# Radio-controlled robot for cleaning solar panels

## Who needs it and why
A rental firm hires machines to crews who clean solar farms and large roofs. Washing by hand is slow and puts people on wet glass. The firm wants a robot that drives over the panels and washes or dry-brushes them. Hirers will drag it, knock it and lift it carelessly.

## Business
- 200 a year
- Middle price: cost matters, but a breakdown on hire costs more

## Work
- Cleans a strip at least 950 mm wide in one pass
- Up to 40 m/min on level rows; slower on slopes is fine
- Works up, down and across wet glass at 15 degrees
- 3 hours on a charge; recharges overnight without being opened
- 25.2 V supply and 500 W of motor power in all, to suit the firm's chargers

## Water
- Site supply up to 6 bar; uses at most 5 l/min
- The supply hose pulls with up to 40 N from any side and must never get under the robot

## On the array
- Crosses 20 mm gaps between modules, and clamps standing 8 mm above the glass
- Spreads its weight, so that cells don't crack
- Stops by itself at the edge of the array
- A stop control on the machine works even if the software hangs

## Handling
- At most 45 kg, carried by two people; each carrying point takes 200 N
- Travels flat in a van: at most 1,350 x 950 x 250 mm with the hose off
- Survives a hand leaning on its front with 100 N
- Worn parts are changed in the yard with hand tools

## Environment
- Outdoors, in full sun, dust and spray; IP65

---

**1. What slope, hose and glass ask**

At 45 kg, a 15 degree slope pulls with 45 x 9.81 x sin 15 = 114 N. The hose adds 40 N, so the drive must pass 154 N. The robot must also stay low, keep water out of its electrics and stop before an edge.

**2. Tracks, to spread the weight**

Four 80 mm wide wheels, each touching over some 20 mm, would put 441 N on 6,400 mm2, or 69 kPa. Two belts 80 wide with 416 mm between pulley centres bring the mean to about 7 kPa and bridge the 20 mm gaps. Four rollers per side press the lower run down between the pulleys. Their carrier hangs on a cross axle, and its forked tail on the idler's axle keeps it level.

A K13 rib inside the belt runs in grooves in the pulleys and rollers and takes the side loads, so the pulleys need no flanges.

**3. Enough torque, and just enough grip**

- Pulley: 30 teeth of 8 mm give 240 mm a turn. A 3,000 rpm motor with an 18:1 gearbox turns it at 167 rpm, which is 40 m/min. A 36-tooth pulley would make the track 107 high, above the 95 mm deck.
- Torque: 154 N at a 38.2 mm radius is 2.9 N m a side, about 3.5 with track losses and 5.3 in a turn. A 150 W motor gives 0.477 x 18 x 0.8 = 6.9 N m, and is rated at 6.8. Its 0.5 N m power-off brake holds 9 N m at the pulley.
- Belt tension: two screws pull each idler with about 200 N each. The 13.6 N m peak needs 356 N between the two runs, so the slack run stays tight.
- Drive shaft: 400 N at the pulley's middle, 65 and 50 mm from the two bearings, bends it with 11.3 N m, about 44 MPa at the keyed 15 mm section. It is 303 stainless.
- Grip: at an expected 40 kg, with 40 N standing on the bristles, treads with a friction of 0.6 pass (379 - 40) x 0.6 = 203 N. Slope and hose take 142 N. The brush can drag with 3.4 N m / 0.05 m = 68 N. If that added to the slope, the total of 210 N would slip. So on slopes the controller turns the brush to sweep downhill.

**4. One brush, in front**

A second head at the rear would add about 11 kg and break the 45 kg limit. One 1,070 mm roller leads the tracks.

Its core is 50 x 2 tube, which sags about 0.2 mm under the 68 N drag. Ten bristle sleeves slide onto it and drive each other by dogs. The bristles bend 15 mm on the glass, and slots in the head's links lower it to 20.

The 200 W motor has a 57 mm square face and can't go inside the core's 46 mm bore. It sits behind the head beam and drives by an 06B chain, 1:1, at 500 rpm. Twelve-tooth sprockets leave 3.6 mm between chain and cover screws; fifteen teeth would touch them.

**5. Water ahead of the bristles**

Six 110 degree nozzles stand 196 apart on a pipe along the hood's lip, leaning 25 degrees forward. Each fan is 221 wide on the glass, and 205 with the head lowered, so at 3 bar the fans overlap at both settings. At 0.5 l/min each at 3 bar, six use 3 l/min, and 4.2 at 6 bar.

**6. A hose held clear of the tracks**

A hose fixed to the rear would lie in the tracks' way at every turn. Instead a boom turns freely on a water swivel in the hatch. It reaches 760 mm, and the robot's farthest corner is about 680 from the swivel, so the hose drops clear at any angle.

- The boom is 16 x 3 tube in 6061-T6. 40 N at its tip gives 87 MPa where it leaves its bush, and its own weight brings that to just over 90.
- The swivel's two bearings are 57 apart and take 533 N each.
- The swivel hangs in a closed cup under the hatch, so a leaking seal can't wet the electrics.

The price is that the link hose to the spray pipe must come off before the hatch opens.

**7. One dry bay**

A welded tub of 5052 sheet holds battery, drivers and travel motors. It sits between two 70 x 30 cross tubes, and bolted side rails close the tracks. The floor is 14 above the glass, with bevelled edges for the clamps. The hatch squeezes a 12 mm gasket by 4.5. The battery lies at the rear, against the head's weight.

**8. Stopping at the edge**

Four ultrasonic sensors look down, 36 above the glass; the front pair come down to 31 with the head lowered. The front pair lead the drive pulleys by 114 mm. A tilt sensor lowers the speed on slopes. The stop button is in series with the main relay's coil and the brakes, so it needs no software.

**Making 200 a year**

- Sheet parts, 5052, with stainless for the tension plates and brush discs: laser and press brake, with no tooling to pay for. Welding comes before the powder coat.
- Frame tubes, 6063: sawn and drilled, with milled slots in the head beam. Screws get rivet nuts or solid end plugs, because a 3 mm wall is thin for their threads; only the fine threads of the sensor holders and the charging socket are cut in it.
- Blocks, arms and housings, 6061: milled.
- Pulleys: 800 a year from an extruded 6063 blank with its voids already in it; the grooves are then drilled and milled.
- Shafts, mostly 303, and rollers, acetal: turned.
- Hatch gasket: cut with a steel-rule die.

**Bought**

Gearmotors, drivers, battery, receiver, sensors, belts, chain, bristle sleeves, bearings, seals, handles, hinges, gas spring, latch, nozzles and water fittings. The radio handset, the hose reel and the safety line for roofs are still to be chosen.

**Cables**

All run inside, except where the head's plug and leads cross the 18 mm gap between chassis and head beam. The head's harness lies in the beam and ends in one push-pull plug at the bay's front wall. Loops in the beam let the unbolted head come forward until a hand reaches that plug. The hatch leads have loops for opening.

**Assembly and service**

1. Weld and coat the tub; fit glands, breather and socket; bolt on the cross tubes.
2. Fit the travel motors and their sealed shaft units.
3. Fit idler and roller carrier. Push the idler forward, then slide on belt and drive pulley together. The belt with its rib is 16.5 thick, and only 13.5 is free between pulley and front tube.
4. Close the rails, tighten the outer bearing housings last, and tension the belts from behind.
5. Fit electrics, covers, handles and hatch.
6. Build the head on the bench, plug it in and bolt it on; then fit its motor, chain and covers.
7. Screw in the boom and push on the link hose.

For new bristles, the circlip, the left end arm and the end disc come off and the sleeves slide out.

**Check against the brief**

The model that follows doesn't yet have the roofs' safety line with its eye, the hose reel, a boom that withstands knocks or a head that clears a second clamp, all called for below. They hold up its release, as do the handles' proof test and the costing.

- Strip 950 mm: met, 1,070.
- 40 m/min: met at the motor's rated speed, with nothing in reserve; the speed on a low battery is to be tested.
- 15 degrees wet: torque met, 5.3 N m of 6.8. Grip to be tested; at steady speed it needs a friction of 0.42 climbing and 0.46 across, where the brush's drag acts at right angles to the slope, and 0.6 on wet glass is only what we ask of the belt maker. Treads worn to 0.4, as the edge stop assumes, would slide. At 38 kg, and with 8 N more to speed up, going across needs 156 N of 320, or 0.49, so tests with the head lowered must set a wear limit above that. Roofs are missed as yet: there a self-retracting safety line must also hold the robot; its eye, a lock that answers to a slow slide, and a run clear of tracks, boom and hose have to be worked out.
- 3 hours: to be tested. 25.6 Ah at an expected 8 A is 3.2 hours.
- Overnight charge: met, about 5 hours at 5 A through a capped socket, if the charger suits.
- 500 W: met, 150 + 150 + 200. 25.2 V: met as the pack's nominal voltage, but it fills at 29.4. The firm must be asked whether its chargers reach that; if they stop at 25.2, the pack must change.
- 6 bar: to be tested. 5 l/min: met, 4.2.
- Hose: missed as yet. The boom's 760 clears the corners' 680, but slack hose lying on the glass can still be driven over. A spring reel at the supply must take up the slack, its pull and the hose's drag together staying under 40 N. To draw the hose in it must outpull that drag, which so has to stay under 20 N; how long a hose this allows is to be tested.
- Gaps: met by the tracks, 416 long against 20; whether one sets off the edge stop is to be tested. 8 mm clamps: missed as yet. They pass under the level body, with 12 under the brush's end discs at the lowest setting. But a clamp under the roller just behind the mass centre can tip the discs down by up to 10, onto a second clamp; how the head clears that must be worked out, and a track climbing over one on wet glass is to be tested.
- Weight on cells: to be tested; the rollers make peaks above the mean.
- Edge stop: to be tested. The tightest case, 3 degrees down with the boom ahead and worn treads, is estimated at 113 of 134 mm.
- Stop control: met; the button itself opens the relay and drops the brakes.
- 45 kg: met by estimate, 38 to 40.
- Two-person carry: met. The mass centre lies about 110 ahead of the chassis's middle, and the handles stand level with it; at the middle they would leave the head needing a hand of its own. Without its head the chassis hangs tail-heavy.
- 200 N a handle: to be tested. Each takes 196 N at 40 kg, and a jolt of 1 g in lifting doubles that to 392. So the handles are bought for 400 N, and proved at that on the rail with their screws.
- Knocks and careless lifting: missed as yet. About 108 N on the boom's tip bends it for good, so it needs a stronger tube or a joint that gives way; drops and dragging are to be tested.
- Van size: met, 1,226 x 848 x 223 with the boom turned 55 degrees aside. It must be tied there, as its detents hold only straight back and straight ahead.
- 100 N on the front: to be tested. If 400 mm of the hood carries it, the bend sees 112 MPa.
- Full sun: to be tested; a foam liner under the black hatch shades the battery.
- IP65: to be tested. The brush motor's box is only a splash guard; the motor has its own sealing.
- Hand tools: met, though a belt change is long: the head must come off first, as it blocks the side rail's front screws, and then the rail. Pressed-in bearings alone would need a bench press, so rollers, idler pulleys, shaft units, end arm, brush core and swivel are stocked with bearings in and changed whole, at the price of dearer spares.
- Radio control, with its failsafe, and dry brushing: to be tested.
- Price: not costed, which must be done before release.

design.py (build123d, millimetres) builds the pieces and their assembly, and ends with product, the parts list, where each made piece names the folder of its shop programs. Its other words: bodies: what moves as one, the first standing still; joins: how the copies of a body hold; joints: a tree, each at 0 in the pose drawn; stops: copies that meet at the end of a range; loops: pins that close a linkage; couples: gears, screws, belts and cables; rolls: how it runs on the floor; cables: drawn only; order: each copy with the way it comes from, and how far; show: about six seconds of the product at work; along: threaded on before the wire is fixed; carries: the load of its use; yearly: how many are made in a year; spec: the ratings, loads, sizes and flows of such a product; drives: what moves each axis; tolerances: datums, sizes and fits that matter, by piece. Part 1 of 4:

FILE: design.py
import math
from collections import namedtuple

from build123d import *

# x is forward, y is the robot's left, z is the height above the glass.

SIDES = (1, -1)  # left, right
ENDS = (1, -1)  # front, rear
X, Y, Z = Vector(1, 0, 0), Vector(0, 1, 0), Vector(0, 0, 1)
LOW, HIGH = (Align.CENTER, Align.CENTER, Align.MIN), (Align.CENTER, Align.CENTER, Align.MAX)
PITCH = {3: 0.5, 4: 0.7, 5: 0.8, 6: 1, 8: 1.25}
CLEAR = {3: 3.4, 4: 4.5, 5: 5.5, 6: 6.6, 8: 9}
WASHER = {4: (4.3, 9, 0.8), 5: (5.3, 10, 1), 6: (6.4, 12, 1.6), 8: (8.4, 16, 1.6)}
RIVET_NUT = {4: (6, 11), 5: (7, 12), 6: (9, 14)}  # body, length
RIVET_NUT_HEAD = 1.5
BONDED_SEAL = {5: (5.7, 9, 1), 6: (6.7, 11, 1), 8: (8.7, 14, 1)}
LARGE_WASHER = {6: (6.4, 18, 1.6), 8: (8.4, 24, 2)}
CLINCH = {4: (5.4, 7.9), 5: (6.4, 8.7)}  # shank, body
CIRCLIP_GROOVE_D, CIRCLIP_GROOVE_W, CIRCLIP_D = 14.3, 1.1, 18  # DIN 471 for a shaft of 15
BEARING = {"608": (8, 12.5, 22, 7), "6002": (15, 20.4, 32, 9), "6802": (15, 17.9, 24, 5), "6803": (17, 19.9, 26, 5), "6805": (25, 28.8, 37, 7)}  # bore, inner ring, outside, width
KEY_W, KEY_SEAT, KEYWAY = 5, 3, 2.3  # DIN 6885
SEAM = 0.3
EDGE_BREAK = 0.3  # on the cut edges that a hand meets, before the coat
BEARING_GRIP, HOUSING_GRIP, PLASTIC_GRIP = 0.011, 0.02, 0.14  # a ring's interference: on a shaft or in the swivel, in the middle of 32 N7, and in acetal

# Chassis
DECK = 95
HALF_W = 330
BAY_X = 267
TUBE_W, TUBE_H, TUBE_T = 30, 70, 3
TUBE_Z = DECK - TUBE_H / 2
CROSS_X = BAY_X + TUBE_W / 2
NOSE_X = BAY_X + TUBE_W
PLUG_PLAY, PLUG_L, PLUG_R, DRAIN_D = 0.5, 30, 2, 6
PLUG_W, PLUG_H = TUBE_W - 2 * TUBE_T - PLUG_PLAY, TUBE_H - 2 * TUBE_T - PLUG_PLAY
RAIL_T, RAIL_Y, RAIL_FLANGE_X, RELIEF = 3, 311, 255, 3
RAIL_SCREW_Y, RAIL_SCREW_DZ, RAIL_HEAD_HOLE = 323, 25, 9.5
ACCESSORY_DZ = (0, 16)
INSPECTION_Y, INSPECTION_D = 250, 8
CHARGE_THREAD, CHARGE_DEEP, VENT_Y, NUT_WAY = (8, 0.75), 12, -40, 19  # the charging socket and the bay's breather
COVER_T, COVER_IN, COVER_NOTCH = 2, 184, 5
COVER_TOP = DECK + COVER_T
COVER_SCREW_Y = (212, 290)
HANDLE_X = 110  # level with the mass centre
HANDLE_SPAN, HANDLE_PIVOT, HANDLE_RISE, HANDLE_ROD, HANDLE_FOLD = 110, 8, 27, 8, 80
HANDLE_SPIGOT_D, HANDLE_SPIGOT, DRIVER_WAY = 7.8, 4.5, 9
TUB_T, TUB_SIDE_T, TUB_Y, TUB_BOTTOM, TUB_BEVEL, TUB_TOP = 2.5, 3, 182, 14, 12, 110.5  # the floor passes over module clamps
TUB_IN, TUB_FLOOR = TUB_Y - TUB_SIDE_T, TUB_BOTTOM + TUB_T
TUB_SCREW_Y, TUB_SCREW_DZ = 140, 20
GLAND_Y, GLAND_Z, GROMMET_HOLE, GROMMET_BORE = 80, 80, 20, 16
SENSOR_Y, SENSOR_L, SENSOR_THREAD, SENSOR_NUT = 250, 40, (12, 1), 4
SENSOR_RISE, HOLDER_RECESS_D = 11, 17  # the face stands 36 above the glass, 16 past its blind 20, and out of the spray
HOLDER_FLATS, HOLDER_HEAD, HOLDER_THREAD, HOLDER_THREAD_L, HOLDER_RELIEF, HOLDER_NOSE_D, HOLDER_L = 27, 4, (22, 0.75), 5, 1.1, 20, 17

# Tracks: HTD 8M belt
BELT_PITCH, PULLEY_TEETH, SPAN_TEETH, BELT_W = 8, 30, 52, 80
PULLEY_R, BELT_TOOTH, BELT_TOOTH_W, BELT_BACK, TREAD = 37.5, 3.4, 5.2, 2.5, 6
GROOVE_D, GROOVE_DEEP, GROOVE_TIP_R = 5.3, 3.6, 1  # the pulleys' groove, ISO 13050 H8M
TREAD_CUT, TREAD_GROOVE, TREAD_SIPE = 2.5, 4, 0.6  # the sipes' edges wipe the water film off the glass, and the grooves drain it
AXLE_Z = PULLEY_R + BELT_BACK + TREAD
DRIVE_X = 216
IDLER_X = DRIVE_X - SPAN_TEETH * BELT_PITCH
TRACK_Y, PULLEY_W = 253.5, 81
PULLEY_IN, PULLEY_OUT = TRACK_Y - PULLEY_W / 2, TRACK_Y + PULLEY_W / 2
PULLEY_VOID_W, PULLEY_VOID_R, PULLEY_VOID_ARC, PULLEY_RECESS_D, PULLEY_RECESS = 7.5, 22.75, 42, 30, 37
VEE_W, VEE_H, VEE_FLANK, VEE_PLAY = 13, 8, 19, 0.5  # the belt's K13 guide rib, which runs in a groove in every pulley and roller
SHAFT_D, COLLAR_D = 15, 20
NEMA_SIDE, NEMA_PILOT, NEMA_HOLES, MOTOR_SHAFT_D, MOTOR_SHAFT_L = 57, 38.1, 47.14, 14, 30  # NEMA 23 face
NEMA_SPOTS = [(a * NEMA_HOLES / 2, b * NEMA_HOLES / 2) for a in ENDS for b in SIDES]
TRAVEL_MOTOR_L, TRAVEL_GEARBOX_L, MOTOR_BODY_D, NEMA_PILOT_H = 162, 60, 56, 2
INNER_HOUSING_SIDE, INNER_HOUSING_T, INNER_SEAT_Y, INNER_LIP_D, SEAL_BORE, SEAL_W = 62, 17, 185, 32, 28, 6
INNER_SPIGOT_D, INNER_SPIGOT, INNER_PILOT_D, INNER_PILOT = 44, 2.7, NEMA_PILOT + 0.02, 2.2  # it passes the wall and centres on the gearbox
INNER_PAD, INNER_REBATE, MOTOR_GASKET_T = 55, 1.6, 2  # the pad bears metal on metal, and the gasket round it is squeezed 20 %
SOCKET_D, SOCKET_PILOT_D, SOCKET_RELIEF_D, SOCKET_RELIEF, MOTOR_KEY_L, MOTOR_KEY_Y = MOTOR_SHAFT_D + 0.04, 13, 19.2, 3, 20, 198
DRIVE_KEY_L, DRIVE_KEY_Y = 32, 271
HOUSING_T, HOUSING_BOLTS, HOUSING_VENT = 12, 46, 13
HOUSING_HOLE, HOUSING_LIP_D, END_GAP = 7, 27, 0.3  # the wide holes let the housing find the shaft
SEAT_STEP, SLIDE_BORE, PULLEY_BORE = 7, SHAFT_D + 0.1, SHAFT_D + 0.03
AXLE_FLOAT = 0.7  # takes up the welded tub's and the bent rail's tolerances
AXLE_Y, AXLE_L = TUB_Y + AXLE_FLOAT, RAIL_Y - TUB_Y - 2 * AXLE_FLOAT
HOUSING_Y = RAIL_Y - HOUSING_T
SLIDE_L, SLIDE_W, SLIDE_SCREWS, TENSION_TRAVEL = 40, 26, 24, 15
TENSION_T, TENSION_REAR, TENSION_FRONT, TENSION_TAB, TENSION_AXIS = 3, 30, 23, 17, 10
TENSION_Y = (TUB_Y + HOUSING_T / 2, RAIL_Y + RAIL_T + TENSION_AXIS)
INNER_SLIDE_TAIL, GUIDE_T, GUIDE_PLAY, GUIDE_BAR = 35, 6, 0.6, 9
TENSION_SEAT = TENSION_T - TENSION_REAR  # where both lock nuts bear, from the idler: they stay on the screws' 22 of thread over the whole take-up
CAGE_L, CAGE_W, CAGE_R, CAGE_RELIEF_D, CAGE_RELIEF_IN = 9, 8.2, 2, 3, 0.7  # the inner slide's window keeps its nut from turning
CARRIER_Z = 64
CARRIER_T, CARRIER_GAP, CARRIER_NECK = 3, 84, 16
FORK_W, FORK_PRONG, FORK_REACH = COLLAR_D + 0.2, 11, 15  # the carrier's tail straddles the idler's axle over all its travel
CARRIER_IN, CARRIER_OUT = TRACK_Y - CARRIER_GAP / 2 - CARRIER_T, TRACK_Y + CARRIER_GAP / 2 + CARRIER_T
ROLLER_X, ROLLER_D, ROLLER_SHAFT_D = (-127, -45, 45, 127), 36, 8  # a quarter tooth out of step, so that one is always on a crest
ROLLER_LAND_R = ROLLER_D / 2 + BELT_TOOTH
ROLLER_Z = TREAD + BELT_BACK + ROLLER_LAND_R
ROLLER_RING, ROLLER_PLAY = (8.1, 12, 1.5), 0.6  # the acetal grows 0.3 in the sun
ROLLER_L = CARRIER_GAP - 2 * ROLLER_RING[2] - ROLLER_PLAY

# Hatch
HATCH_REAR, HATCH_W, HATCH_TOP, HATCH_T, RIM_T, RIM_H = -288, 382, 121, 3, 2, 20
HATCH_UNDER = HATCH_TOP - HATCH_T
HATCH_FRONT_R, HATCH_REAR_R = 40, 25
GASKET_W, GASKET_T = 12, 12  # squeezed 4.5; the boom's 32 N m lifts the hatch's edge 2.7 at most
RIB_REAR, RIB_FRONT, RIB_H, LINER_MARGIN = -50, 255, 12, 10
HINGE_Y, HINGE_L, HINGE_R, HINGE_LEAF, HINGE_T, HINGE_SCREWS, HINGE_SCREW_DZ = 88, 48, 3.5, 14, 2, 30, 9.5
HINGE_X, HINGE_Z = NOSE_X + HINGE_R, 96.5
HINGE_SCREW_Y = [s * HINGE_Y + k * HINGE_SCREWS / 2 for s in SIDES for k in SIDES]
HATCH_OPEN = 95  # its front edge stays 2.8 above the beam
STAY_FOOT, STAY_HEAD = Vector(-70, 0, 84), Vector(180, 0, 105)  # the gas spring's pins
STAY_SEAT, STAY_PIN_D, STAY_PIN_L, STAY_BOSS_D, STAY_LUG_T, STAY_LUG_L = 168, 6, 10, 40, 6, 36
STAY_Y, STAY_SHUT, STAY_NECK = STAY_SEAT - STAY_PIN_L / 2, (STAY_HEAD - STAY_FOOT).length, 28
HINGE_AT = Vector(HINGE_X, 0, HINGE_Z)
STAY_STROKE = ((STAY_HEAD - HINGE_AT).rotate(Axis.Y, HATCH_OPEN) + HINGE_AT - STAY_FOOT).length - STAY_SHUT
LATCH_X, LATCH_Y, LATCH_L, LATCH_W, LATCH_H, LATCH_BARREL = -242, 22, 86, 28, 4, 19
LEVER_L, LEVER_W, LEVER_TONGUE, LEVER_PIVOT, LEVER_POP, LEVER_BUTTON_D = 46, 17, 6, 1.3, 40, 12
LATCH_CAM_Z, LATCH_CAM_T, LATCH_CAM_L, LATCH_CAM_W, LATCH_RAMP = 102, 6, 20, 20, 4.5
KEEPER_W, KEEPER_L, KEEPER_T = 10, 50, 3
BUTTON_AT, BUTTON_SIDE, BUTTON_BODY, BUTTON_DEEP = (242, -127), 32, 22, 25
GAUGE_AT, GAUGE_D, GAUGE_BODY, GAUGE_DEEP = (241, -75), 42, 29, 22
GAUGE_SCREWS, GAUGE_BOSS_D, GAUGE_SCREW_D = 31, 9, 5
ANTENNA_AT, ANTENNA_H, ANTENNA_L, SMA_D, SMA_DEEP = (244, 137), 20, 40, 6.35, 12

# Water swivel; heights are above the hatch
SWIVEL_X = 128
SWIVEL_FLANGE_D, SWIVEL_FLANGE_T, SWIVEL_PCD = 92, 6, 70
SWIVEL_SPOTS = [(SWIVEL_PCD / 2 * math.cos(math.radians(a)), SWIVEL_PCD / 2 * math.sin(math.radians(a))) for a in range(0, 360, 90)]
SWIVEL_BOSS_D, SWIVEL_BOSS_H, SWIVEL_NECK_D, SWIVEL_H = 48, 36, 38, 43
SWIVEL_PILOT_D, SWIVEL_SPIGOT_D, SWIVEL_SPIGOT = 36, 32, 19
DOUBLER_D, DOUBLER_T, CUP_D, CUP_BORE, CUP_DEEP, CUP_FLOOR = 82, 13, 42, 36.5, 22, 2
OUTLET_Z, OUTLET_FLAT, OUTLET_D, OUTLET_PITCH = 23, 21, 13.157, 1.337  # G1/4
CHAMBER_D, CHAMBER_W, ORING_GROOVE_D, ORING_GROOVE_W = 23, 13, 20.6, 2.7  # the turning rings are squeezed 10 %
ORING_Z = (OUTLET_Z + 10, OUTLET_Z - 10, 3)  # two hold the pressure; the third has none to hold, and guards the lower bearing
WEEP_Z, WEEP_D, WEEP_GROOVE_D = 8.5, 3, 21  # what passes the second ring runs out onto the flange
DETENT_Z, DETENT_D, DETENT_L, DETENT_BALL, DIMPLE_D = -8, 8, 8, 6.5, 5
SPINDLE_D, SPINDLE_BORE, ORING_CORD = 17, 9, 2
SPINDLE_LEAD = (-3.5, 0.5)  # a cone up from the thinner tail, whose groove and dimples so pass the rings untouched
FLANGE_RING_D, FLANGE_GROOVE = 44, 1.5  # inside the screws
SPINDLE_HEAD_D, SPINDLE_HEAD_Z, SPINDLE_TOP, SPINDLE_RECESS, SPINDLE_RECESS_D = 30, 50, 101, 3, 20
PLUG_THREAD = (10, 1, 9)  # M10 x 1, and its length
PLUG_HEAD, PLUG_DOME_R = 4, 3.5
BOOM_Z, BOOM_D, BOOM_WALL, BOOM_REACH, BOOM_TURN = 79, 16, 3, 760, 196
BOOM_THREAD, BOOM_PITCH, COUPLING_L, COUPLING_THREAD = 20, 1.5, 45, 12  # M16 x 1.5, 12 deep as ISO 9974 ports are
BOOM_SEAT, BOOM_SEAT_D, BUSH_FLATS, BUSH_HEAD = 11, 26, 22, 8
BUSH_THREAD, BUSH_STUD, BUSH_RELIEF, BUSH_BORE, BUSH_LIP = (20, 1), 10, 1.5, BOOM_D + 0.1, 2
ROOT_THREAD, ROOT_THREAD_L, ROOT_RUN_OUT, ROOT_RELIEF_D, ROOT_RELIEF = (BOOM_D, 1), 10, 1.5, BOOM_D + 0.4, 2  # the boom screws into its bush
BUSH_FLOOR = BUSH_LIP - BUSH_STUD
BUSH_THREAD_Z = (BUSH_FLOOR + ROOT_THREAD_L - ROOT_RUN_OUT, BUSH_FLOOR + ROOT_RELIEF)
BOOM_SEAL_D, BOOM_SEAL_CORD, BOOM_SEAL_RECESS = 11, 1.5, 1.15  # squeezed 23 % under the boom's faced end
BOOM_ROOT = BOOM_SEAT + BUSH_FLOOR
BOOM_L = BOOM_REACH - COUPLING_L + COUPLING_THREAD - BOOM_ROOT
HOSE_D, HOSE_WALL, FITTING_L, WATER_BAR = 14, 2, 22, 6

# Brush head
BEAM_X, BEAM_HALF = 330, 548
BEAM_REAR, BEAM_FRONT = BEAM_X - TUBE_W / 2, BEAM_X + TUBE_W / 2
LINK_T, LINK_SCREW_DZ, LINK_SLOT, LINK_BOLT_Y, LINK_BOLT_DZ, LINK_FLANGE = 4, 13, 5, 310, 22, 38
LINK_SCREW_Z = [k * LINK_SCREW_DZ - LINK_SLOT / 2 for k in SIDES]  # at the slots' lower ends: the head only goes down, from 15 to 20 of bristle depth
ARM_T, ARM_BOSS_D, ARM_BOSS, ARM_LIP_D, ARM_NOSE_R, ARM_KNEE, ARM_SCREW_DZ = 8, 44, 4, 26, 28, 350, 19
BRUSH_FLOAT = 1.5  # the drive plate's bearing slides in its seat, and takes up the sawn lengths of beam and core
BLOCK_L, BLOCK_SCREW_Y, BLOCK_SLOT = 105, (460, 520), 18
BLOCK_FORK_W, BLOCK_FORK_L, BLOCK_FORK_OFF = 28, 77, -2  # the brush motor's lead passes between the prongs
BEAM_HOLE_Y, BEAM_HOLE_D, BEAM_BLANK_Y = 515, 6, 465
CHAIN_PITCH, SPROCKET_TEETH, CHAIN_SPAN = 9.525, 12, 15  # ISO 606 06B-1
CHAIN_ROLLER, CHAIN_INSIDE, SPROCKET_W, SPROCKET_OD, SPROCKET_HUB_D, SPROCKET_HUB = 6.35, 5.72, 5.3, 41, 26, 12
TOOTH_SEAT_ANGLE, TOOTH_FLANK_R, TOOTH_RELIEF, TOOTH_RELIEF_H = 130, 11, 1.2, 4.5  # ISO 606 gap; the teeth's tapered sides lead the chain's plates on
SPROCKET_R = CHAIN_PITCH / 2 / math.sin(math.pi / SPROCKET_TEETH)
MOTOR_X, MOTOR_Z, BRUSH_Z = 282, 57, 50
BRUSH_MOTOR_L, BRUSH_GEARBOX_L = 136, 42
CHAIN_SLOPE = math.degrees(math.asin((MOTOR_Z - BRUSH_Z) / (CHAIN_SPAN * CHAIN_PITCH)))
BRUSH_X = MOTOR_X + CHAIN_SPAN * CHAIN_PITCH * math.cos(math.radians(CHAIN_SLOPE))
SPROCKET_Y, SPROCKET_KEY_L, MOTOR_SLIDE = 561, 14, 4  # the motor slides to set the chain
BRUSH_D, BRUSH_HALF, CORE_D, CORE_WALL, SLEEVES, SLEEVE_ROWS, TUFTS = 130, 535, 50, 2, 10, 8, 20
SLEEVE_PITCH = 2 * BRUSH_HALF / SLEEVES
SLEEVE_PLAY, DOG_L = 0.5, 10  # the ten hubs grow 3.6 in the sun and shrink 2.6 in the cold; the dogs stay in
SLEEVE_L = SLEEVE_PITCH - SLEEVE_PLAY
SLEEVE_BORE = CORE_D + 0.5  # it passes a tube that is 0.3 over
HUB_L, HUB_SCREW_R, HUB_PIN_D, HUB_PIN_Z = 30, 16.5, 5, 18
CORE_SEAT_D, CORE_SEAT_L, HUB_BOND, STUB_GRIP = 46.5, HUB_L + 1, 0.05, 0.04  # the hubs are bonded in the core's bored ends, and the stubs pressed into the hubs
DISC_D, DISC_T, STUB_END = 66, 2, 578
DOG_W, SPROCKET_KEY_Y, STUB_CLIP_Y = 10, (SPROCKET_Y + STUB_END) / 2, BEAM_HALF + BEARING["6002"][3]
BOX_T, BOX_REAR, BOX_END, BOX_LAP, BOX_SCREW_X, BOX_SCREW_Y = 1.5, 249, 406, 344, 326, (414, 490)
CASE_T, CASE_DEEP, CASE_TOP, CASE_KNEE, CASE_NOSE_R, CASE_KNEE_R = 2, 36, 96, 325, 32, 60
CASE_Y = BEAM_HALF + ARM_T
CASE_SCREWS = [(283, 91.4), (410, 79.6), (410, 22.6), (290, 22.6)]  # close to the rim; the front pair clear the chain by 4.3 and 3.6
CASE_GASKET_T, CASE_GAP, CASE_GASKET_W, CASE_DRAIN_D = 1.5, 1.2, 3, 5
HOOD_T, HOOD_HALF, HOOD_R, HOOD_BEND_R, HOOD_KNEE_Z, HOOD_FOOT_Z, HOOD_FLAT = 1.5, 543, 120, 3, 91, 60, 3
HOOD_FROM, HOOD_TO = -49, 46  # degrees from the crown
HOOD_SCREW_Y, HOOD_SCREW_Z = [k * 215 for k in range(-2, 3)], 78
CHEEK_T, PIPE_D, PIPE_WALL = 2, 20, 5  # the wall takes the nozzles' threads
NOZZLES, NOZZLE_PITCH, NOZZLE_LEAN, NOZZLE_D, NOZZLE_THREAD = 6, 196, 25, 9.728, 0.907  # R1/8 in G1/8
NOZZLE_Y = [(k - (NOZZLES - 1) / 2) * NOZZLE_PITCH for k in range(NOZZLES)]
INLET_D, INLET_FOOT, INLET_L, ELBOW_LEG, ELBOW_SOCKET = 18, 4, 52, 33, 18
HEAD_CABLE_X, HEAD_CABLE_Y, HEAD_LOOP_Y, HEAD_LOOP_Z = BEAM_X + 5, 465, 170, 32
LEAD_SLOT_L, LEAD_SLOT_W, LEAD_SLOTS = 80, 24, ((0, 79), (-452, 62))  # y and z in the beam's rear wall: the harness goes in with its plugs on
MOTOR_PAIR, MOTOR_PAIR_Y, PAIR_NOSE = (13, 25), -410, 10  # in-line plug and socket: diameter, and each half's length
SENSOR_PAIR, SENSOR_PAIR_X, SENSOR_PAIR_Z, SENSOR_LOOP_Y = (10, 25), BEAM_X - 5, (54, 42), 120
HEAD_SOCKET_Z = 77.5  # its leads stay clear in the beam's slot at every bristle depth
HEAD_SOCKET_IN, HEAD_SOCKET_OUT, HEAD_PLUG_NOSE, HEAD_PLUG_L = 15, 15, 10, 30  # the plug's grip stands out of the front tube

# Electrics in the bay
BATTERY_X, BATTERY_L, BATTERY_W, BATTERY_H = -140, 150, 250, 80
CRADLE_T, CRADLE_HALF, CRADLE_LIP, STRAP_W = 2, 158, 26, 60
BATTERY_PLAY, PAD_W, PAD_Y, PAD_T = 1.5, 20, 108, 5
STRAP_H = BATTERY_H + 0.7 * PAD_T
STUD_SPOTS = [(BATTERY_X + a * 18, s * 145) for a in ENDS for s in SIDES]
TRAY_X, TRAY_L, TRAY_W, TRAY_T, STANDOFF_L = 65, 220, 324, 2, 12
TRAY_Z = TUB_BOTTOM + STANDOFF_L
TRAY_TOP = TRAY_Z + TRAY_T
TRAY_SPOTS = [(x, s * 148) for x in (-33, 85) for s in SIDES] + [(167, s * 60) for s in SIDES]
STANDOFF_D, STANDOFF_THREAD = {3: 4.2, 4: 7.1}, 7
DRIVER_X, DRIVER_Y, DRIVER_L, DRIVER_W, DRIVER_H, DRIVER_EARS, DRIVER_BASE = 130, (106, -106, 0), 60, 82, 26, 92, 2.5
DRIVER_SOCKETS = {"power": (-18, 22), "signal": (-18, -22), "motor": (12, 0)}
RECEIVER_AT, TILT_AT, MODULE_EARS, RECEIVER_H, TILT_H = (25, 120), (25, -120), 52, 14, 12
BOARD_X, BOARD_L, BOARD_W, BOARD_T, BOARD_R = 15, 100, 170, 1.6, 3
BOARD_Z = TRAY_Z + STANDOFF_L
BOARD_SPOTS = [(a * 45, y) for a in ENDS for y in (80, 12, -80)]
SOCKETS = {"battery": (-38, 60), "left power": (40, 64), "brush power": (40, 46), "right power": (40, 28),
           "left signal": (42, -2), "brush signal": (42, -22), "right signal": (42, -42), "left brake": (42, -58), "right brake": (42, -69),
           "rear left": (-42, -2), "rear right": (-42, -17), "front left": (-42, -32), "front right": (-42, -47), "receiver": (-42, -61),
           "button": (14, -77), "gauge": (-14, -77), "tilt": (-29, -77)}


def polar(r, degrees):
    """In side view: r from a centre, so many degrees forward of straight up."""
    return Vector(r * math.sin(math.radians(degrees)), r * math.cos(math.radians(degrees)))


HOOD_KNEE = Vector(BEAM_FRONT + HOOD_T + HOOD_BEND_R, HOOD_KNEE_Z)
HOOD_CENTRE = HOOD_KNEE + polar(HOOD_T + HOOD_BEND_R - HOOD_R, HOOD_FROM) + polar(HOOD_FLAT, HOOD_FROM + 90)
PIPE_X, PIPE_Z, _ = HOOD_CENTRE + polar(HOOD_R - HOOD_T - PIPE_D / 2, HOOD_TO)
NOZZLE_WAY = Vector(math.sin(math.radians(NOZZLE_LEAN)), 0, -math.cos(math.radians(NOZZLE_LEAN)))


# ---------------------------------------------------------------- features

Bore = namedtuple("Bore", "at along d depth tap pitch thread countersink", defaults=(0, 0, 0, 0))


def tapped(at, along, size, thread, pitch=None, through=False):
    """A tapped hole; a blind one is drilled three pitches deeper than its thread."""
    pitch = pitch or PITCH[size]
    return Bore(at, along, round((size - pitch) * 20) / 20, thread + (0 if through else 3 * pitch), size, pitch, thread)


def rivet_nut_hole(at, along, size):
    return Bore(at, along, RIVET_NUT[size][0], TUBE_T, countersink=RIVET_NUT[size][0] + RIVET_NUT_HEAD)


def drill(holes):
    for hole in holes:
        with Locations(Plane(Vector(hole.at), z_dir=Vector(hole.along))):
            Cylinder(hole.d / 2, hole.depth, align=LOW, mode=Mode.SUBTRACT)
            if hole.tap:
                Cylinder(hole.tap / 2, hole.thread, align=LOW, mode=Mode.SUBTRACT)
            if hole.countersink:
                Cone(hole.countersink / 2, hole.d / 2, (hole.countersink - hole.d) / 2, align=LOW, mode=Mode.SUBTRACT)


def round_step(d, z0, z1, mode=Mode.ADD):
    with Locations((0, 0, z0)):
        Cylinder(d / 2, z1 - z0, align=LOW, mode=mode)


def bore(d, z0, z1):
    round_step(d, z0, z1, Mode.SUBTRACT)


def circlip_groove(z):
    bore(SHAFT_D, z, z + CIRCLIP_GROOVE_W)
    round_step(CIRCLIP_GROOVE_D, z, z + CIRCLIP_GROOVE_W)


def relief_d(thread):
    d, pitch = thread
    return round(d - 1.4 * pitch, 1)


def drill_point(d, z, angle):
    with Locations((0, 0, z)):
        Cone(0, d / 2, d / 2 / math.tan(math.radians(angle / 2)), align=HIGH, mode=Mode.SUBTRACT)


def rims(part, *places):
    """The circles about the z axis, each given as (diameter, z)."""
    return [e for e in part.edges().filter_by(GeomType.CIRCLE) for d, z in places
            if abs(2 * e.radius - d) < 1e-3 and (e.arc_center - Vector(0, 0, z)).length < 1e-3]


def hexagon(flats, z0, z1, mode=Mode.ADD):
    with BuildSketch(Plane.XY.offset(z0)) as outline:
        RegularPolygon(flats / 2, 6, major_radius=False)
    extrude(outline.sketch, z1 - z0, mode=mode)


def bent(points, t):
    """The section of sheet t thick whose middle runs through points, with bends of inner radius t."""
    points = [Vector(p) for p in points]
    normals = [Z.cross(b - a).normalized() for a, b in zip(points, points[1:])]
    mitres = [normals[0], *((a + b) / (1 + a.dot(b)) for a, b in zip(normals, normals[1:])), normals[-1]]
    with BuildSketch() as section:
        Polygon(*[p - m * (t / 2) for p, m in zip(points, mitres)], *[p + m * (t / 2) for p, m in zip(points, mitres)][::-1], align=None)
        for k in range(1, len(points) - 1):
            inward = mitres[k] * math.copysign(t / 2, normals[k - 1].cross(normals[k]).Z)
            fillet(section.vertices().sort_by_distance(points[k] + inward)[0], t)
            fillet(section.vertices().sort_by_distance(points[k] - inward)[0], 2 * t)
    return section.sketch


def tangent(point, centre, r, side):
    """Where the line from point touches the circle, above it (1) or below it (-1)."""
    way = Vector(point) - Vector(centre)
    return Vector(centre) + way.normalized().rotate(Axis.Z, -side * math.degrees(math.acos(r / way.length))) * r


def frame_tube(half):
    with BuildSketch(Plane.XZ) as section:
        Rectangle(TUBE_W, TUBE_H)
        fillet(section.vertices(), 1)
        Rectangle(TUBE_W - 2 * TUBE_T, TUBE_H - 2 * TUBE_T, mode=Mode.SUBTRACT)
    extrude(section.sketch, half, both=True)


def running_gear_holes(centre_d, slots=False):
    """The drive's centre and the carrier's bolt; the idler's slots are in the rail only, so that the tub stays tight."""
    with BuildSketch(Plane.XZ) as holes:
        with Locations((DRIVE_X, AXLE_Z)):
            Circle(centre_d / 2)
        with Locations((0, CARRIER_Z)):
            Circle(CLEAR[8] / 2)
        if slots:
            with Locations((IDLER_X, AXLE_Z)), GridLocations(SLIDE_SCREWS, 0, 2, 1):
                SlotCenterToCenter(TENSION_TRAVEL, CLEAR[5])
    return holes.sketch


# ---------------------------------------------------------------- chassis

def sensor_seats():  # in the underside of the rear tube and of the head beam
    return [tapped((0, s * SENSOR_Y, -TUBE_H / 2), Z, HOLDER_THREAD[0], TUBE_T, HOLDER_THREAD[1], through=True) for s in SIDES]


def cross_tube_holes(end):
    inner, outer, top, way = -end * TUBE_W / 2, end * TUBE_W / 2, TUBE_H / 2, X * end
    holes = []
    for s in SIDES:
        holes += [rivet_nut_hole((inner, s * TUB_SCREW_Y, k * TUB_SCREW_DZ), way, 6) for k in SIDES]
        holes += [Bore((inner, s * RAIL_SCREW_Y, k * RAIL_SCREW_DZ), way, CLEAR[5], TUBE_T) for k in SIDES]
        holes += [Bore((outer, s * RAIL_SCREW_Y, k * RAIL_SCREW_DZ), -way, RAIL_HEAD_HOLE, TUBE_T) for k in SIDES]  # the heads seat on the plug
        holes += [rivet_nut_hole((0, s * y, top), -Z, 4) for y in COVER_SCREW_Y]
        holes += [Bore((0, s * TUB_Y, -top), Z, DRAIN_D, TUBE_T)]
    if end > 0:
        holes += [rivet_nut_hole((outer, y, HINGE_Z - HINGE_SCREW_DZ - TUBE_Z), -way, 4) for y in HINGE_SCREW_Y]
        holes += [Bore((inner, 0, HEAD_SOCKET_Z - TUBE_Z), way, 23, TUBE_T), Bore((outer, 0, HEAD_SOCKET_Z - TUBE_Z), -way, GROMMET_HOLE, TUBE_T)]
    else:
        holes += [Bore((x, s * y, AXLE_Z - TUBE_Z), along, CLEAR[5], TUBE_T) for x, along in ((inner, way), (outer, -way)) for s in SIDES for y in TENSION_Y]
        holes += [Bore((outer, s * INSPECTION_Y, 0), -way, INSPECTION_D, TUBE_T) for s in SIDES]
        holes += [tapped((outer, 0, 0), -way, CHARGE_THREAD[0], TUBE_T, CHARGE_THREAD[1], through=True)]
        holes += [Bore((inner, y, z - TUBE_Z), way, NUT_WAY, TUBE_T) for y, z in ((0, TUBE_Z), (VENT_Y, GLAND_Z), (GLAND_Y, GLAND_Z), (-GLAND_Y, GLAND_Z))]
        holes += sensor_seats()
    return holes


def cross_tube(end):
    with BuildPart() as tube:
        frame_tube(HALF_W)
        drill(cross_tube_holes(end))
    return tube.part


def make_front_tube():
    return cross_tube(1)


def make_rear_tube():
    return cross_tube(-1)


def plug_cross_holes(end):
    y = RAIL_SCREW_Y - HALF_W
    holes = [Bore((-PLUG_W / 2, k * RAIL_SCREW_DZ, y), X, CLEAR[5], PLUG_W) for k in SIDES]
    return holes + [Bore((-PLUG_W / 2, AXLE_Z - TUBE_Z, TENSION_Y[1] - HALF_W), X, CLEAR[5], PLUG_W)] * (end < 0)


def plug_end_holes(end):
    if end > 0:
        return [tapped((0, z, 0), -Z, 8, 17) for z in LINK_SCREW_Z]
    return [tapped((0, dz, 0), -Z, 5, 10) for dz in ACCESSORY_DZ]


def plug_outline():
    with BuildSketch() as outline:
        RectangleRounded(PLUG_W, PLUG_H, PLUG_R)
    return outline.sketch


def tube_plug(end):
    with BuildPart() as plug:
        extrude(plug_outline(), -PLUG_L)
        chamfer(plug.edges().group_by(Axis.Z)[0], 1)
        drill(plug_cross_holes(end) + plug_end_holes(end))
    return plug.part


def make_front_plug():
    return tube_plug(1)


def make_rear_plug():
    return tube_plug(-1)


def rail_holes(side):
    """Drilled after bending, as they lie near the bends."""
    y = side * (RAIL_SCREW_Y - RAIL_Y)
    return [*(Bore((e * BAY_X, y, TUBE_Z + k * RAIL_SCREW_DZ), X * -e, CLINCH[5][0], RAIL_T) for e in ENDS for k in SIDES),
            Bore((-BAY_X, side * (TENSION_Y[1] - RAIL_Y), AXLE_Z), X, CLEAR[5], RAIL_T),
            *(Bore((HANDLE_X + e * HANDLE_SPAN / 2, y, DECK), -Z, HANDLE_SPIGOT_D + 0.2, RAIL_T) for e in ENDS),
            *(Bore((HANDLE_X + e * HANDLE_SPAN / 2, y, DECK - TUBE_H), Z, DRIVER_WAY, RAIL_T) for e in ENDS)]  # a driver's way to the handle's screws


def side_rail(side):
    tip, mid, foot = HALF_W - RAIL_Y, RAIL_T / 2, DECK - TUBE_H
    with BuildPart() as rail:
        extrude(Plane.XY.offset(foot) * bent([(mid - BAY_X, tip), (mid - BAY_X, mid), (BAY_X - mid, mid), (BAY_X - mid, tip)], RAIL_T), TUBE_H, dir=Z)
        with BuildSketch(Plane.XZ):
            with Locations((0, foot), (0, DECK)):
                RectangleRounded(2 * (RAIL_FLANGE_X + RELIEF), 6 * RAIL_T, 1)
        extrude(amount=tip, both=True, mode=Mode.SUBTRACT)
        extrude(Plane.YZ * bent([(tip, foot + mid), (mid, foot + mid), (mid, DECK - mid), (tip, DECK - mid)], RAIL_T), RAIL_FLANGE_X, both=True)
        extrude(running_gear_holes(HOUSING_VENT, slots=True), tip, both=True, mode=Mode.SUBTRACT)
        drill([Bore((DRIVE_X + e * HOUSING_BOLTS / 2, 0, AXLE_Z), Y, HOUSING_HOLE, RAIL_T) for e in ENDS] + rail_holes(1))
        if side < 0:
            mirror(about=Plane.XZ, mode=Mode.REPLACE)
    return rail.part


def make_left_rail():
    return side_rail(1)


def make_right_rail():
    return side_rail(-1)


def make_track_cover():
    with BuildPart() as cover:
        with BuildSketch() as outline:
            with Locations((0, (COVER_IN + HALF_W) / 2)):
                Rectangle(2 * NOSE_X, HALF_W - COVER_IN)
            with Locations((0, HALF_W)), GridLocations(2 * NOSE_X, 0, 2, 1):
                Rectangle(2 * (TUBE_W + 2), 2 * COVER_NOTCH, mode=Mode.SUBTRACT)
            fillet(outline.vertices(), 1.5)
            with Locations(*[(e * CROSS_X, y) for e in ENDS for y in COVER_SCREW_Y]):
                Circle(CLEAR[4] / 2, mode=Mode.SUBTRACT)
            with Locations((HANDLE_X, RAIL_SCREW_Y)), GridLocations(HANDLE_SPAN, 0, 2, 1):
                Circle(HANDLE_SPIGOT_D / 2 + 0.3, mode=Mode.SUBTRACT)
        extrude(amount=COVER_T)
    return cover.part


def tub_holes():
    """Drilled after bending: the seats of the clinched studs and standoffs."""
    return [*(Bore((x, y, TUB_BOTTOM), Z, 5, TUB_T) for x, y in STUD_SPOTS),
            *(Bore((x, y, TUB_BOTTOM), Z, STANDOFF_D[4], TUB_T) for x, y in TRAY_SPOTS)]


def tub_profile(inset):
    """In side view, inset from the outer faces: the front wall, the floor between its two bevels, and the rear wall."""
    slip = inset * math.tan(math.radians(45 / 2))
    half = [(BAY_X - inset, TUB_TOP), (BAY_X - inset, TUB_BOTTOM + TUB_BEVEL + slip), (BAY_X - TUB_BEVEL - slip, TUB_BOTTOM + inset)]
    return half + [(-x, z) for x, z in half[::-1]]


def make_tub():
    bolts = [(e, s * TUB_SCREW_Y, TUBE_Z + k * TUB_SCREW_DZ, CLEAR[6]) for e in ENDS for s in SIDES for k in SIDES]
    glands = [(-1, s * GLAND_Y, GLAND_Z, 12.2) for s in SIDES]
    others = [(1, 0, HEAD_SOCKET_Z, 16.2), (-1, 0, TUBE_Z, 12.2), (-1, VENT_Y, GLAND_Z, 12.2)]  # the head's socket, the charging lead, the breather
    with BuildPart() as tub:
        extrude(Plane.XZ * bent(tub_profile(TUB_T / 2), TUB_T), TUB_IN, both=True)
        drill([Bore((e * BAY_X, y, z), X * -e, d, TUB_T) for e, y, z, d in bolts + glands + others] + tub_holes())
    return tub.part


def make_tub_side():
    with BuildPart() as wall:
        with BuildSketch(Plane.XZ) as outline:
            Polygon(*tub_profile(0)[::-1], align=None)
            fillet(outline.vertices().sort_by(Axis.Y)[:4], 2 * TUB_T)
            with Locations((DRIVE_X, AXLE_Z)), Locations(*NEMA_SPOTS):
                Circle(CLEAR[5] / 2, mode=Mode.SUBTRACT)
        extrude(amount=TUB_SIDE_T / 2, both=True)
        extrude(running_gear_holes(INNER_SPIGOT_D + 0.4), TUB_SIDE_T, both=True, mode=Mode.SUBTRACT)
    return wall.part


def make_latch_keeper():
    with BuildPart() as keeper:
        with BuildSketch() as outline:
            Rectangle(KEEPER_W, KEEPER_L, align=(Align.MIN, Align.CENTER))
            fillet(outline.vertices().group_by(Axis.X)[-1], 3)
        extrude(amount=KEEPER_T)
    return keeper.part


def make_slide_guide():
    gap, front, rear = SLIDE_W + GUIDE_PLAY, SLIDE_W / 2 + TENSION_TRAVEL, SLIDE_L / 2  # the idler goes right forward to let the belt's rib on
    with BuildPart() as guide:
        with BuildSketch() as outline:
            with Locations((-rear, 0)):
                Rectangle(rear + front + GUIDE_BAR, gap + 2 * GUIDE_BAR, align=(Align.MIN, Align.CENTER))
                Rectangle(rear + front, gap, align=(Align.MIN, Align.CENTER), mode=Mode.SUBTRACT)
            fillet(outline.vertices(), 3)
        extrude(amount=GUIDE_T)
    return guide.part


def holder_holes():
    return [tapped((0, 0, HOLDER_L), -Z, SENSOR_THREAD[0], HOLDER_L - SENSOR_RISE, SENSOR_THREAD[1], through=True)]


def make_sensor_holder():
    with BuildPart() as holder:
        hexagon(HOLDER_FLATS, -HOLDER_HEAD, 0)
        round_step(relief_d(HOLDER_THREAD), 0, HOLDER_RELIEF)
        round_step(HOLDER_THREAD[0], HOLDER_RELIEF, HOLDER_THREAD_L)
        round_step(HOLDER_NOSE_D, HOLDER_THREAD_L, HOLDER_L)
        bore(HOLDER_RECESS_D, -HOLDER_HEAD, SENSOR_RISE)
        chamfer(rims(holder, (HOLDER_NOSE_D, HOLDER_L), (HOLDER_THREAD[0], HOLDER_THREAD_L)), 0.5)
        drill(holder_holes())
    return holder.part


# ---------------------------------------------------------------- running gear

def vee_half(depth):
    """Half the width of the belt's rib, so far from the belt's land."""
    return VEE_W / 2 - depth * math.tan(math.radians(VEE_FLANK))


def vee_flank(land_r):
    """The groove's radius and half width at its mouth and at its floor, for a belt whose land runs at that radius; its flanks guide, and the rib's tip stays clear."""
    return [(land_r - depth, vee_half(depth) + VEE_PLAY) for depth in (0, VEE_H + VEE_PLAY)]


def vee_groove(land_r, z):
    half = vee_flank(land_r)
    with BuildSketch(Plane.XZ) as section:
        Polygon(*[(r, z + w) for r, w in half], *[(r, z - w) for r, w in half[::-1]], (land_r + 1, z), align=None)
    revolve(section.sketch, Axis.Z, mode=Mode.SUBTRACT)


GROOVE_CIRCLE_R = PULLEY_R - GROOVE_DEEP + GROOVE_D / 2


def pulley_teeth(d=GROOVE_D, r=GROOVE_CIRCLE_R):
    """The HTD 8M outline: round grooves that blend into the tips."""
    with BuildSketch() as teeth:
        with Locations(Rot(0, 0, 90)):
            Circle(PULLEY_R)
        with PolarLocations(r, PULLEY_TEETH, start_angle=90):
            Circle(d / 2, mode=Mode.SUBTRACT)
        fillet(teeth.vertices(), GROOVE_TIP_R)
    return teeth.sketch


def pulley_section(outline):
    """With the extruded blank's five voids."""
    with BuildSketch() as section:
        add(outline)
        with PolarLocations(0, 5):
            SlotArc(Edge.make_circle(PULLEY_VOID_R, start_angle=-PULLEY_VOID_ARC / 2, end_angle=PULLEY_VOID_ARC / 2), PULLEY_VOID_W, mode=Mode.SUBTRACT)
    return section.sketch


def keyway(d, z0, z1):
    with Locations((0, 0, z0)):
        Box(d / 2 + KEYWAY, KEY_W, z1 - z0, align=(Align.MIN, Align.CENTER, Align.MIN), mode=Mode.SUBTRACT)


def key_seat(d, z, length):
    with BuildSketch(Plane.YZ.offset(d / 2 - KEY_SEAT)) as seat:
        with Locations((0, z)):
            SlotOverall(length, KEY_W, rotation=90)
    extrude(seat.sketch, KEY_W, mode=Mode.SUBTRACT)


def make_drive_pulley():
    with BuildPart() as pulley:
        extrude(pulley_section(pulley_teeth()), PULLEY_W)
        bore(PULLEY_RECESS_D, 0, PULLEY_RECESS)
        bore(PULLEY_BORE, 0, PULLEY_W)
        chamfer(rims(pulley, (PULLEY_RECESS_D, 0), (PULLEY_BORE, PULLEY_RECESS), (PULLEY_BORE, PULLEY_W)), 0.5)
        keyway(SHAFT_D, PULLEY_RECESS, PULLEY_W)
        vee_groove(PULLEY_R, PULLEY_W / 2)
    return pulley.part


def make_idler_pulley():
    *_, seat, width = BEARING["6002"]
    with BuildPart() as pulley:
        extrude(pulley_section(pulley_teeth()), PULLEY_W)
        bore(seat - SEAT_STEP, 0, PULLEY_W)
        seat -= HOUSING_GRIP
        bore(seat, 0, width)
        bore(seat, PULLEY_W - width, PULLEY_W)
        chamfer(rims(pulley, (seat, 0), (seat, PULLEY_W)), 0.5)
        vee_groove(PULLEY_R, PULLEY_W / 2)
    return pulley.part


DRIVE_SHAFT_L = HOUSING_Y + BEARING["6002"][3] - END_GAP - INNER_SEAT_Y
SOCKET_L = TUB_IN + MOTOR_SHAFT_L + 1 - INNER_SEAT_Y


def end_screw_holes():
    return [tapped((0, 0, DRIVE_SHAFT_L), -Z, 6, 12)]

def make_drive_shaft():
    seat, *_, width = BEARING["6805"]
    seat, collar, shoulder = seat + BEARING_GRIP, SOCKET_L + 9, PULLEY_IN + PULLEY_RECESS - INNER_SEAT_Y
    with BuildPart() as shaft:
        round_step(seat, 0, width)
        round_step(SEAL_BORE, width, collar)
        round_step(COLLAR_D, collar, shoulder)
        round_step(SHAFT_D, shoulder, DRIVE_SHAFT_L)
        bore(SOCKET_PILOT_D, 0, SOCKET_L + SOCKET_RELIEF + 1)
        bore(SOCKET_D, 0, SOCKET_L)
        bore(SOCKET_RELIEF_D, SOCKET_L, SOCKET_L + SOCKET_RELIEF)  # the keyway's tool runs out here
        chamfer(rims(shaft, (seat, 0), (SOCKET_D, 0), (SEAL_BORE, width), (SEAL_BORE, collar), (SHAFT_D, DRIVE_SHAFT_L)), 0.5)
        keyway(MOTOR_SHAFT_D, 0, SOCKET_L)
        key_seat(SHAFT_D, DRIVE_KEY_Y - INNER_SEAT_Y, DRIVE_KEY_L)
        drill(end_screw_holes())
    return shaft.part


def inner_housing_outline(side=INNER_HOUSING_SIDE):
    with BuildSketch() as outline:
        RectangleRounded(side, side, (side - NEMA_HOLES) / 2)
    return outline.sketch


def inner_housing_holes():
    return [Bore((x, y, INNER_HOUSING_T), -Z, CLEAR[5], INNER_HOUSING_T) for x, y in NEMA_SPOTS]


def make_inner_housing():
    seat, floor = BEARING["6805"][2], INNER_SEAT_Y - TUB_Y
    with BuildPart() as housing:
        extrude(Plane.XY.offset(INNER_REBATE) * inner_housing_outline(), INNER_HOUSING_T - INNER_REBATE)
        extrude(inner_housing_outline(INNER_PAD), INNER_REBATE)
        drill(inner_housing_holes())
        round_step(INNER_SPIGOT_D, -INNER_SPIGOT, 0)
        bore(INNER_PILOT_D, -INNER_SPIGOT, INNER_PILOT - INNER_SPIGOT)
        bore(INNER_LIP_D, -INNER_SPIGOT, floor)
        bore(seat, floor, INNER_HOUSING_T)
        chamfer(rims(housing, (seat, INNER_HOUSING_T), (INNER_PILOT_D, -INNER_SPIGOT)), 0.3)
    return housing.part


def make_motor_gasket():
    with BuildPart() as gasket:
        with BuildSketch():
            add(inner_housing_outline())
            add(inner_housing_outline(INNER_PAD + 0.2), mode=Mode.SUBTRACT)
        extrude(amount=MOTOR_GASKET_T)
    return gasket.part


def housing_holes():
    return [tapped((e * HOUSING_BOLTS / 2, 0, 0), Z, 5, HOUSING_T, through=True) for e in ENDS]


def housing_outline():
    with BuildSketch() as outline:
        SlotOverall(HOUSING_BOLTS + 14, BEARING["6002"][2] + 8)
    return outline.sketch


def make_outer_housing():
    *_, seat, width = BEARING["6002"]
    with BuildPart() as housing:
        extrude(housing_outline(), HOUSING_T)
        bore(seat, 0, width + AXLE_FLOAT)
        bore(HOUSING_LIP_D, width, HOUSING_T)
        chamfer(rims(housing, (seat, 0)), 0.5)
        drill(housing_holes())
    return housing.part


def make_idler_axle():
    with BuildPart() as axle:
        round_step(SHAFT_D, 0, AXLE_L)
        round_step(COLLAR_D, TUB_Y + HOUSING_T + AXLE_FLOAT - AXLE_Y, PULLEY_IN - AXLE_Y)
        chamfer(rims(axle, (SHAFT_D, 0), (SHAFT_D, AXLE_L)), 0.5)
    return axle.part


def spacer(length):
    with BuildPart() as ring:
        round_step(COLLAR_D, 0, length)
        bore(SHAFT_D + 0.25, 0, length)
        chamfer(ring.edges().filter_by(GeomType.CIRCLE), 0.3)
    return ring.part


def make_pulley_spacer():
    return spacer(HOUSING_Y - PULLEY_OUT)


def make_inner_sleeve():
    return spacer(CARRIER_IN - TUB_Y)


def make_outer_sleeve():
    return spacer(RAIL_Y - CARRIER_OUT)


def slide_holes():
    return [tapped((e * SLIDE_SCREWS / 2, 0, HOUSING_T), -Z, 5, HOUSING_T, through=True) for e in ENDS]


def slide_outline():
    with BuildSketch() as outline:
        RectangleRounded(SLIDE_L, SLIDE_W, 4)
    return outline.sketch


def make_slide_block():
    with BuildPart() as block:
        extrude(slide_outline(), HOUSING_T)
        bore(SLIDE_BORE, 0, HOUSING_T)
        chamfer(rims(block, (SLIDE_BORE, HOUSING_T)), 0.5)
        drill(slide_holes())
    return block.part


def inner_slide_outline():
    with BuildSketch() as outline:
        with Locations((-INNER_SLIDE_TAIL, 0)):
            RectangleRounded(INNER_SLIDE_TAIL + SLIDE_W / 2, SLIDE_W, 4, align=(Align.MIN, Align.CENTER))
    return outline.sketch


def inner_slide_holes():
    return [Bore((-INNER_SLIDE_TAIL, 0, HOUSING_T / 2), X, CLEAR[5], INNER_SLIDE_TAIL - SLIDE_BORE / 2 + 1)]


def nut_cage():
    with BuildSketch() as window:
        with Locations((TENSION_SEAT + CAGE_L / 2, 0)):
            RectangleRounded(CAGE_L, CAGE_W, CAGE_R)
    return window.sketch


def cage_reliefs():
    """They clear the corners of the nut's seat."""
    return [Bore((TENSION_SEAT + CAGE_RELIEF_IN, k * (CAGE_W / 2 - CAGE_RELIEF_IN), HOUSING_T), -Z, CAGE_RELIEF_D, HOUSING_T) for k in SIDES]


def make_inner_slide():
    with BuildPart() as block:
        extrude(inner_slide_outline(), HOUSING_T)
        bore(SLIDE_BORE, 0, HOUSING_T)
        chamfer(rims(block, (SLIDE_BORE, HOUSING_T)), 0.5)
        extrude(nut_cage(), HOUSING_T, mode=Mode.SUBTRACT)
        drill(cage_reliefs() + inner_slide_holes())
    return block.part


def tension_holes():
    return [Bore((-TENSION_REAR, 0, TENSION_AXIS), X, CLEAR[5], TENSION_T)]


def make_tension_plate():
    mid = TENSION_T / 2
    with BuildPart() as plate:
        extrude(Plane.XZ * bent([(TENSION_FRONT, mid), (mid - TENSION_REAR, mid), (mid - TENSION_REAR, TENSION_TAB)], TENSION_T), SLIDE_W / 2, both=True)
        fillet(plate.edges().filter_by(Axis.Z).group_by(Axis.X)[-1], SLIDE_W / 2 - 1)
        drill([Bore((e * SLIDE_SCREWS / 2, 0, 0), Z, CLEAR[5], TENSION_T) for e in ENDS] + tension_holes())
    return plate.part


def make_carrier_plate():
    """Its fork keeps the carrier level: with the robot standing on the front rollers, the idler's axle takes 155 N."""
    reach, low, idler = ROLLER_X[-1] + 12, ROLLER_Z - CARRIER_Z, AXLE_Z - CARRIER_Z
    tip, crotch, wide = IDLER_X - FORK_REACH, IDLER_X + TENSION_TRAVEL + FORK_W / 2, FORK_W / 2 + FORK_PRONG
    half = [(reach, low - 10), (reach, low + 10), (70, low + 14), (16, 14)]
    tail = [(crotch, idler + wide), (tip, idler + wide), (tip, idler - wide)]
    with BuildPart() as plate:
        with BuildSketch(Plane.XZ) as outline:
            Polygon(*half, *[(-x, z) for x, z in half[:1:-1]], *tail, (-reach, low - 10), align=None)
            fillet(outline.vertices(), 8)
            with Locations((tip, idler)):
                SlotOverall(2 * (crotch - tip), FORK_W, mode=Mode.SUBTRACT)
            fillet(outline.vertices().group_by(Axis.X)[0].sort_by(Axis.Y)[1:3], 2)
            Circle((SHAFT_D + 0.25) / 2, mode=Mode.SUBTRACT)
            with Locations((0, low + 5)):
                SlotOverall(56, 14, mode=Mode.SUBTRACT)
            with Locations(*[(x, low) for x in ROLLER_X]):
                Circle(CLEAR[4] / 2, mode=Mode.SUBTRACT)
        extrude(amount=CARRIER_T / 2, both=True)
    return plate.part


def axle_ends(length, size, thread):
    return [tapped((0, 0, 0), Z, size, thread), tapped((0, 0, length), -Z, size, thread)]


def carrier_axle_holes():
    return axle_ends(AXLE_L, 8, 18)


def roller_axle_holes():
    return axle_ends(CARRIER_GAP, 4, 11)


def make_carrier_axle():
    with BuildPart() as axle:
        round_step(SHAFT_D, 0, AXLE_L)
        round_step(COLLAR_D, CARRIER_IN + CARRIER_T - AXLE_Y, CARRIER_OUT - CARRIER_T - AXLE_Y)
        neck = [TRACK_Y - AXLE_Y + k * CARRIER_NECK / 2 for k in (-1, 1)]  # under the rib of the belt's upper run
        bore(COLLAR_D, *neck)
        round_step(SHAFT_D, *neck)
        chamfer(rims(axle, (SHAFT_D, 0), (SHAFT_D, AXLE_L)), 0.5)
        drill(carrier_axle_holes())
    return axle.part


def make_roller():
    *_, seat, width = BEARING["608"]
    with BuildPart() as roller:
        round_step(ROLLER_D, 0, ROLLER_L)
        bore(seat - 6, 0, ROLLER_L)
        seat -= PLASTIC_GRIP
        bore(seat, 0, width)
        bore(seat, ROLLER_L - width, ROLLER_L)
        chamfer(rims(roller, (ROLLER_D, 0), (ROLLER_D, ROLLER_L), (seat, 0), (seat, ROLLER_L)), 0.5)
        vee_groove(ROLLER_LAND_R, ROLLER_L / 2)
    return roller.part


def make_roller_axle():
    with BuildPart() as axle:
        round_step(ROLLER_SHAFT_D, 0, CARRIER_GAP)
        chamfer(axle.edges().filter_by(GeomType.CIRCLE), 0.3)
        drill(roller_axle_holes())
    return axle.part


def round_loop(run, pitch, teeth, r):
    """Places round two wheels of so many teeth, run pitches apart, r from their centres; x points outward."""
    half = [Pos((k - run / 2) * pitch, r) * Rot(0, 0, 90) for k in range(run)]
    half += [Pos(run / 2 * pitch, 0) * Rot(0, 0, 90 - k * 360 / teeth) * Pos(r, 0) for k in range(teeth // 2)]
    return half + [Rot(0, 0, 180) * place for place in half]


def belt_tooth():
    """It stands on the belt's land, and points along -x; its round crown blends into the root fillets."""
    half = BELT_TOOTH_W / 2
    root = BELT_TOOTH - half
    with BuildSketch() as tooth:
        with BuildLine():
            ThreePointArc((-root, half), (-BELT_TOOTH, 0), (-root, -half))
            for k in SIDES:
                RadiusArc((-root, k * half), (0, k * (half + root)), -k * root)
            Polyline((0, half + root), (BELT_BACK / 2, half + root), (BELT_BACK / 2, -half - root), (0, -half - root))
        make_face()
    return tooth.sketch


def make_track_belt():
    span, tooth = SPAN_TEETH * BELT_PITCH, belt_tooth()
    with BuildPart() as belt:
        for e in ENDS:  # the rib is slit across, so that it bends round the pulleys; it is drawn plain
            with BuildSketch(Plane((e * span / 2, 0, 0), x_dir=Y * e, z_dir=X * e)) as rib:
                Polygon(*[(PULLEY_R - depth, k * vee_half(depth)) for depth, k in ((-1, -1), (-1, 1), (VEE_H, 1), (VEE_H, -1))], align=None)
            extrude(rib.sketch, span, dir=X * -e)
            revolve(rib.sketch, Axis((e * span / 2, 0, 0), -Z), 180)
        with BuildSketch() as loop:
            SlotCenterToCenter(span, 2 * (PULLEY_R + BELT_BACK))
            SlotCenterToCenter(span, 2 * PULLEY_R, mode=Mode.SUBTRACT)
            with Locations(*round_loop(SPAN_TEETH, BELT_PITCH, PULLEY_TEETH, PULLEY_R)):
                add(tooth)
        extrude(loop.sketch, BELT_W / 2, dir=Z, both=True)
    return belt.part


def make_track_tread():
    span = SPAN_TEETH * BELT_PITCH
    with BuildPart() as tread:
        with BuildSketch():
            SlotCenterToCenter(span, 2 * AXLE_Z)
            SlotCenterToCenter(span, 2 * (AXLE_Z - TREAD), mode=Mode.SUBTRACT)
            for first, width in enumerate((TREAD_GROOVE, TREAD_SIPE)):
                with Locations(*round_loop(SPAN_TEETH, BELT_PITCH, PULLEY_TEETH, AXLE_Z)[first::2]):
                    Rectangle(2 * TREAD_CUT, width, mode=Mode.SUBTRACT)
        extrude(amount=BELT_W / 2, both=True)
    return tread.part


# ---------------------------------------------------------------- hatch and swivel

def hatch_outline(inset=0):
    with BuildSketch() as outline:
        with Locations(((NOSE_X + HATCH_REAR) / 2, 0)):
            Rectangle(NOSE_X - HATCH_REAR - 2 * inset, HATCH_W - 2 * inset)
        fillet(outline.vertices().group_by(Axis.X)[-1], HATCH_FRONT_R - inset)
        fillet(outline.vertices().group_by(Axis.X)[0], HATCH_REAR_R - inset)
    return outline.sketch


def make_hatch_top():
    holes = [((SWIVEL_X, 0), SWIVEL_PILOT_D + 0.3), *(((SWIVEL_X + x, y), CLEAR[4]) for x, y in SWIVEL_SPOTS),
             (BUTTON_AT, BUTTON_BODY + 0.3), (GAUGE_AT, GAUGE_BODY + 0.3), (ANTENNA_AT, 6.5), ((LATCH_X, LATCH_Y), LATCH_BARREL + 0.3), ((LATCH_X, -LATCH_Y), 6.3)]
    with BuildPart() as top:
        extrude(hatch_outline(), HATCH_T)
        drill([Bore(at, Z, d, HATCH_T) for at, d in holes])
    return top.part


def make_hatch_rim():
    with BuildPart() as rim:
        extrude(hatch_outline(), -RIM_H)
        extrude(hatch_outline(RIM_T), -RIM_H, mode=Mode.SUBTRACT)
        with Locations((HATCH_REAR, 0)):
            Box(4 * RIM_T, SEAM, RIM_H, align=HIGH, mode=Mode.SUBTRACT)  # the welded seam
        drill([Bore((NOSE_X, y, HINGE_Z + HINGE_SCREW_DZ - HATCH_UNDER), -X, CLEAR[4], RIM_T) for y in HINGE_SCREW_Y])
    return rim.part


def doubler_holes():
    return [tapped((x, y, 0), -Z, 4, 8.5) for x, y in SWIVEL_SPOTS]


def make_swivel_doubler():
    """A closed cup with blind holes, welded tight under the hatch, so that the swivel has no way into the bay."""
    bottom = -CUP_DEEP - CUP_FLOOR
    with BuildPart() as doubler:
        round_step(DOUBLER_D, -DOUBLER_T, 0)
        round_step(CUP_D, bottom, -DOUBLER_T)
        bore(CUP_BORE, -CUP_DEEP, 0)
        chamfer(rims(doubler, (DOUBLER_D, -DOUBLER_T), (CUP_D, bottom), (CUP_BORE, 0)), 0.8)
        drill(doubler_holes())
    return doubler.part
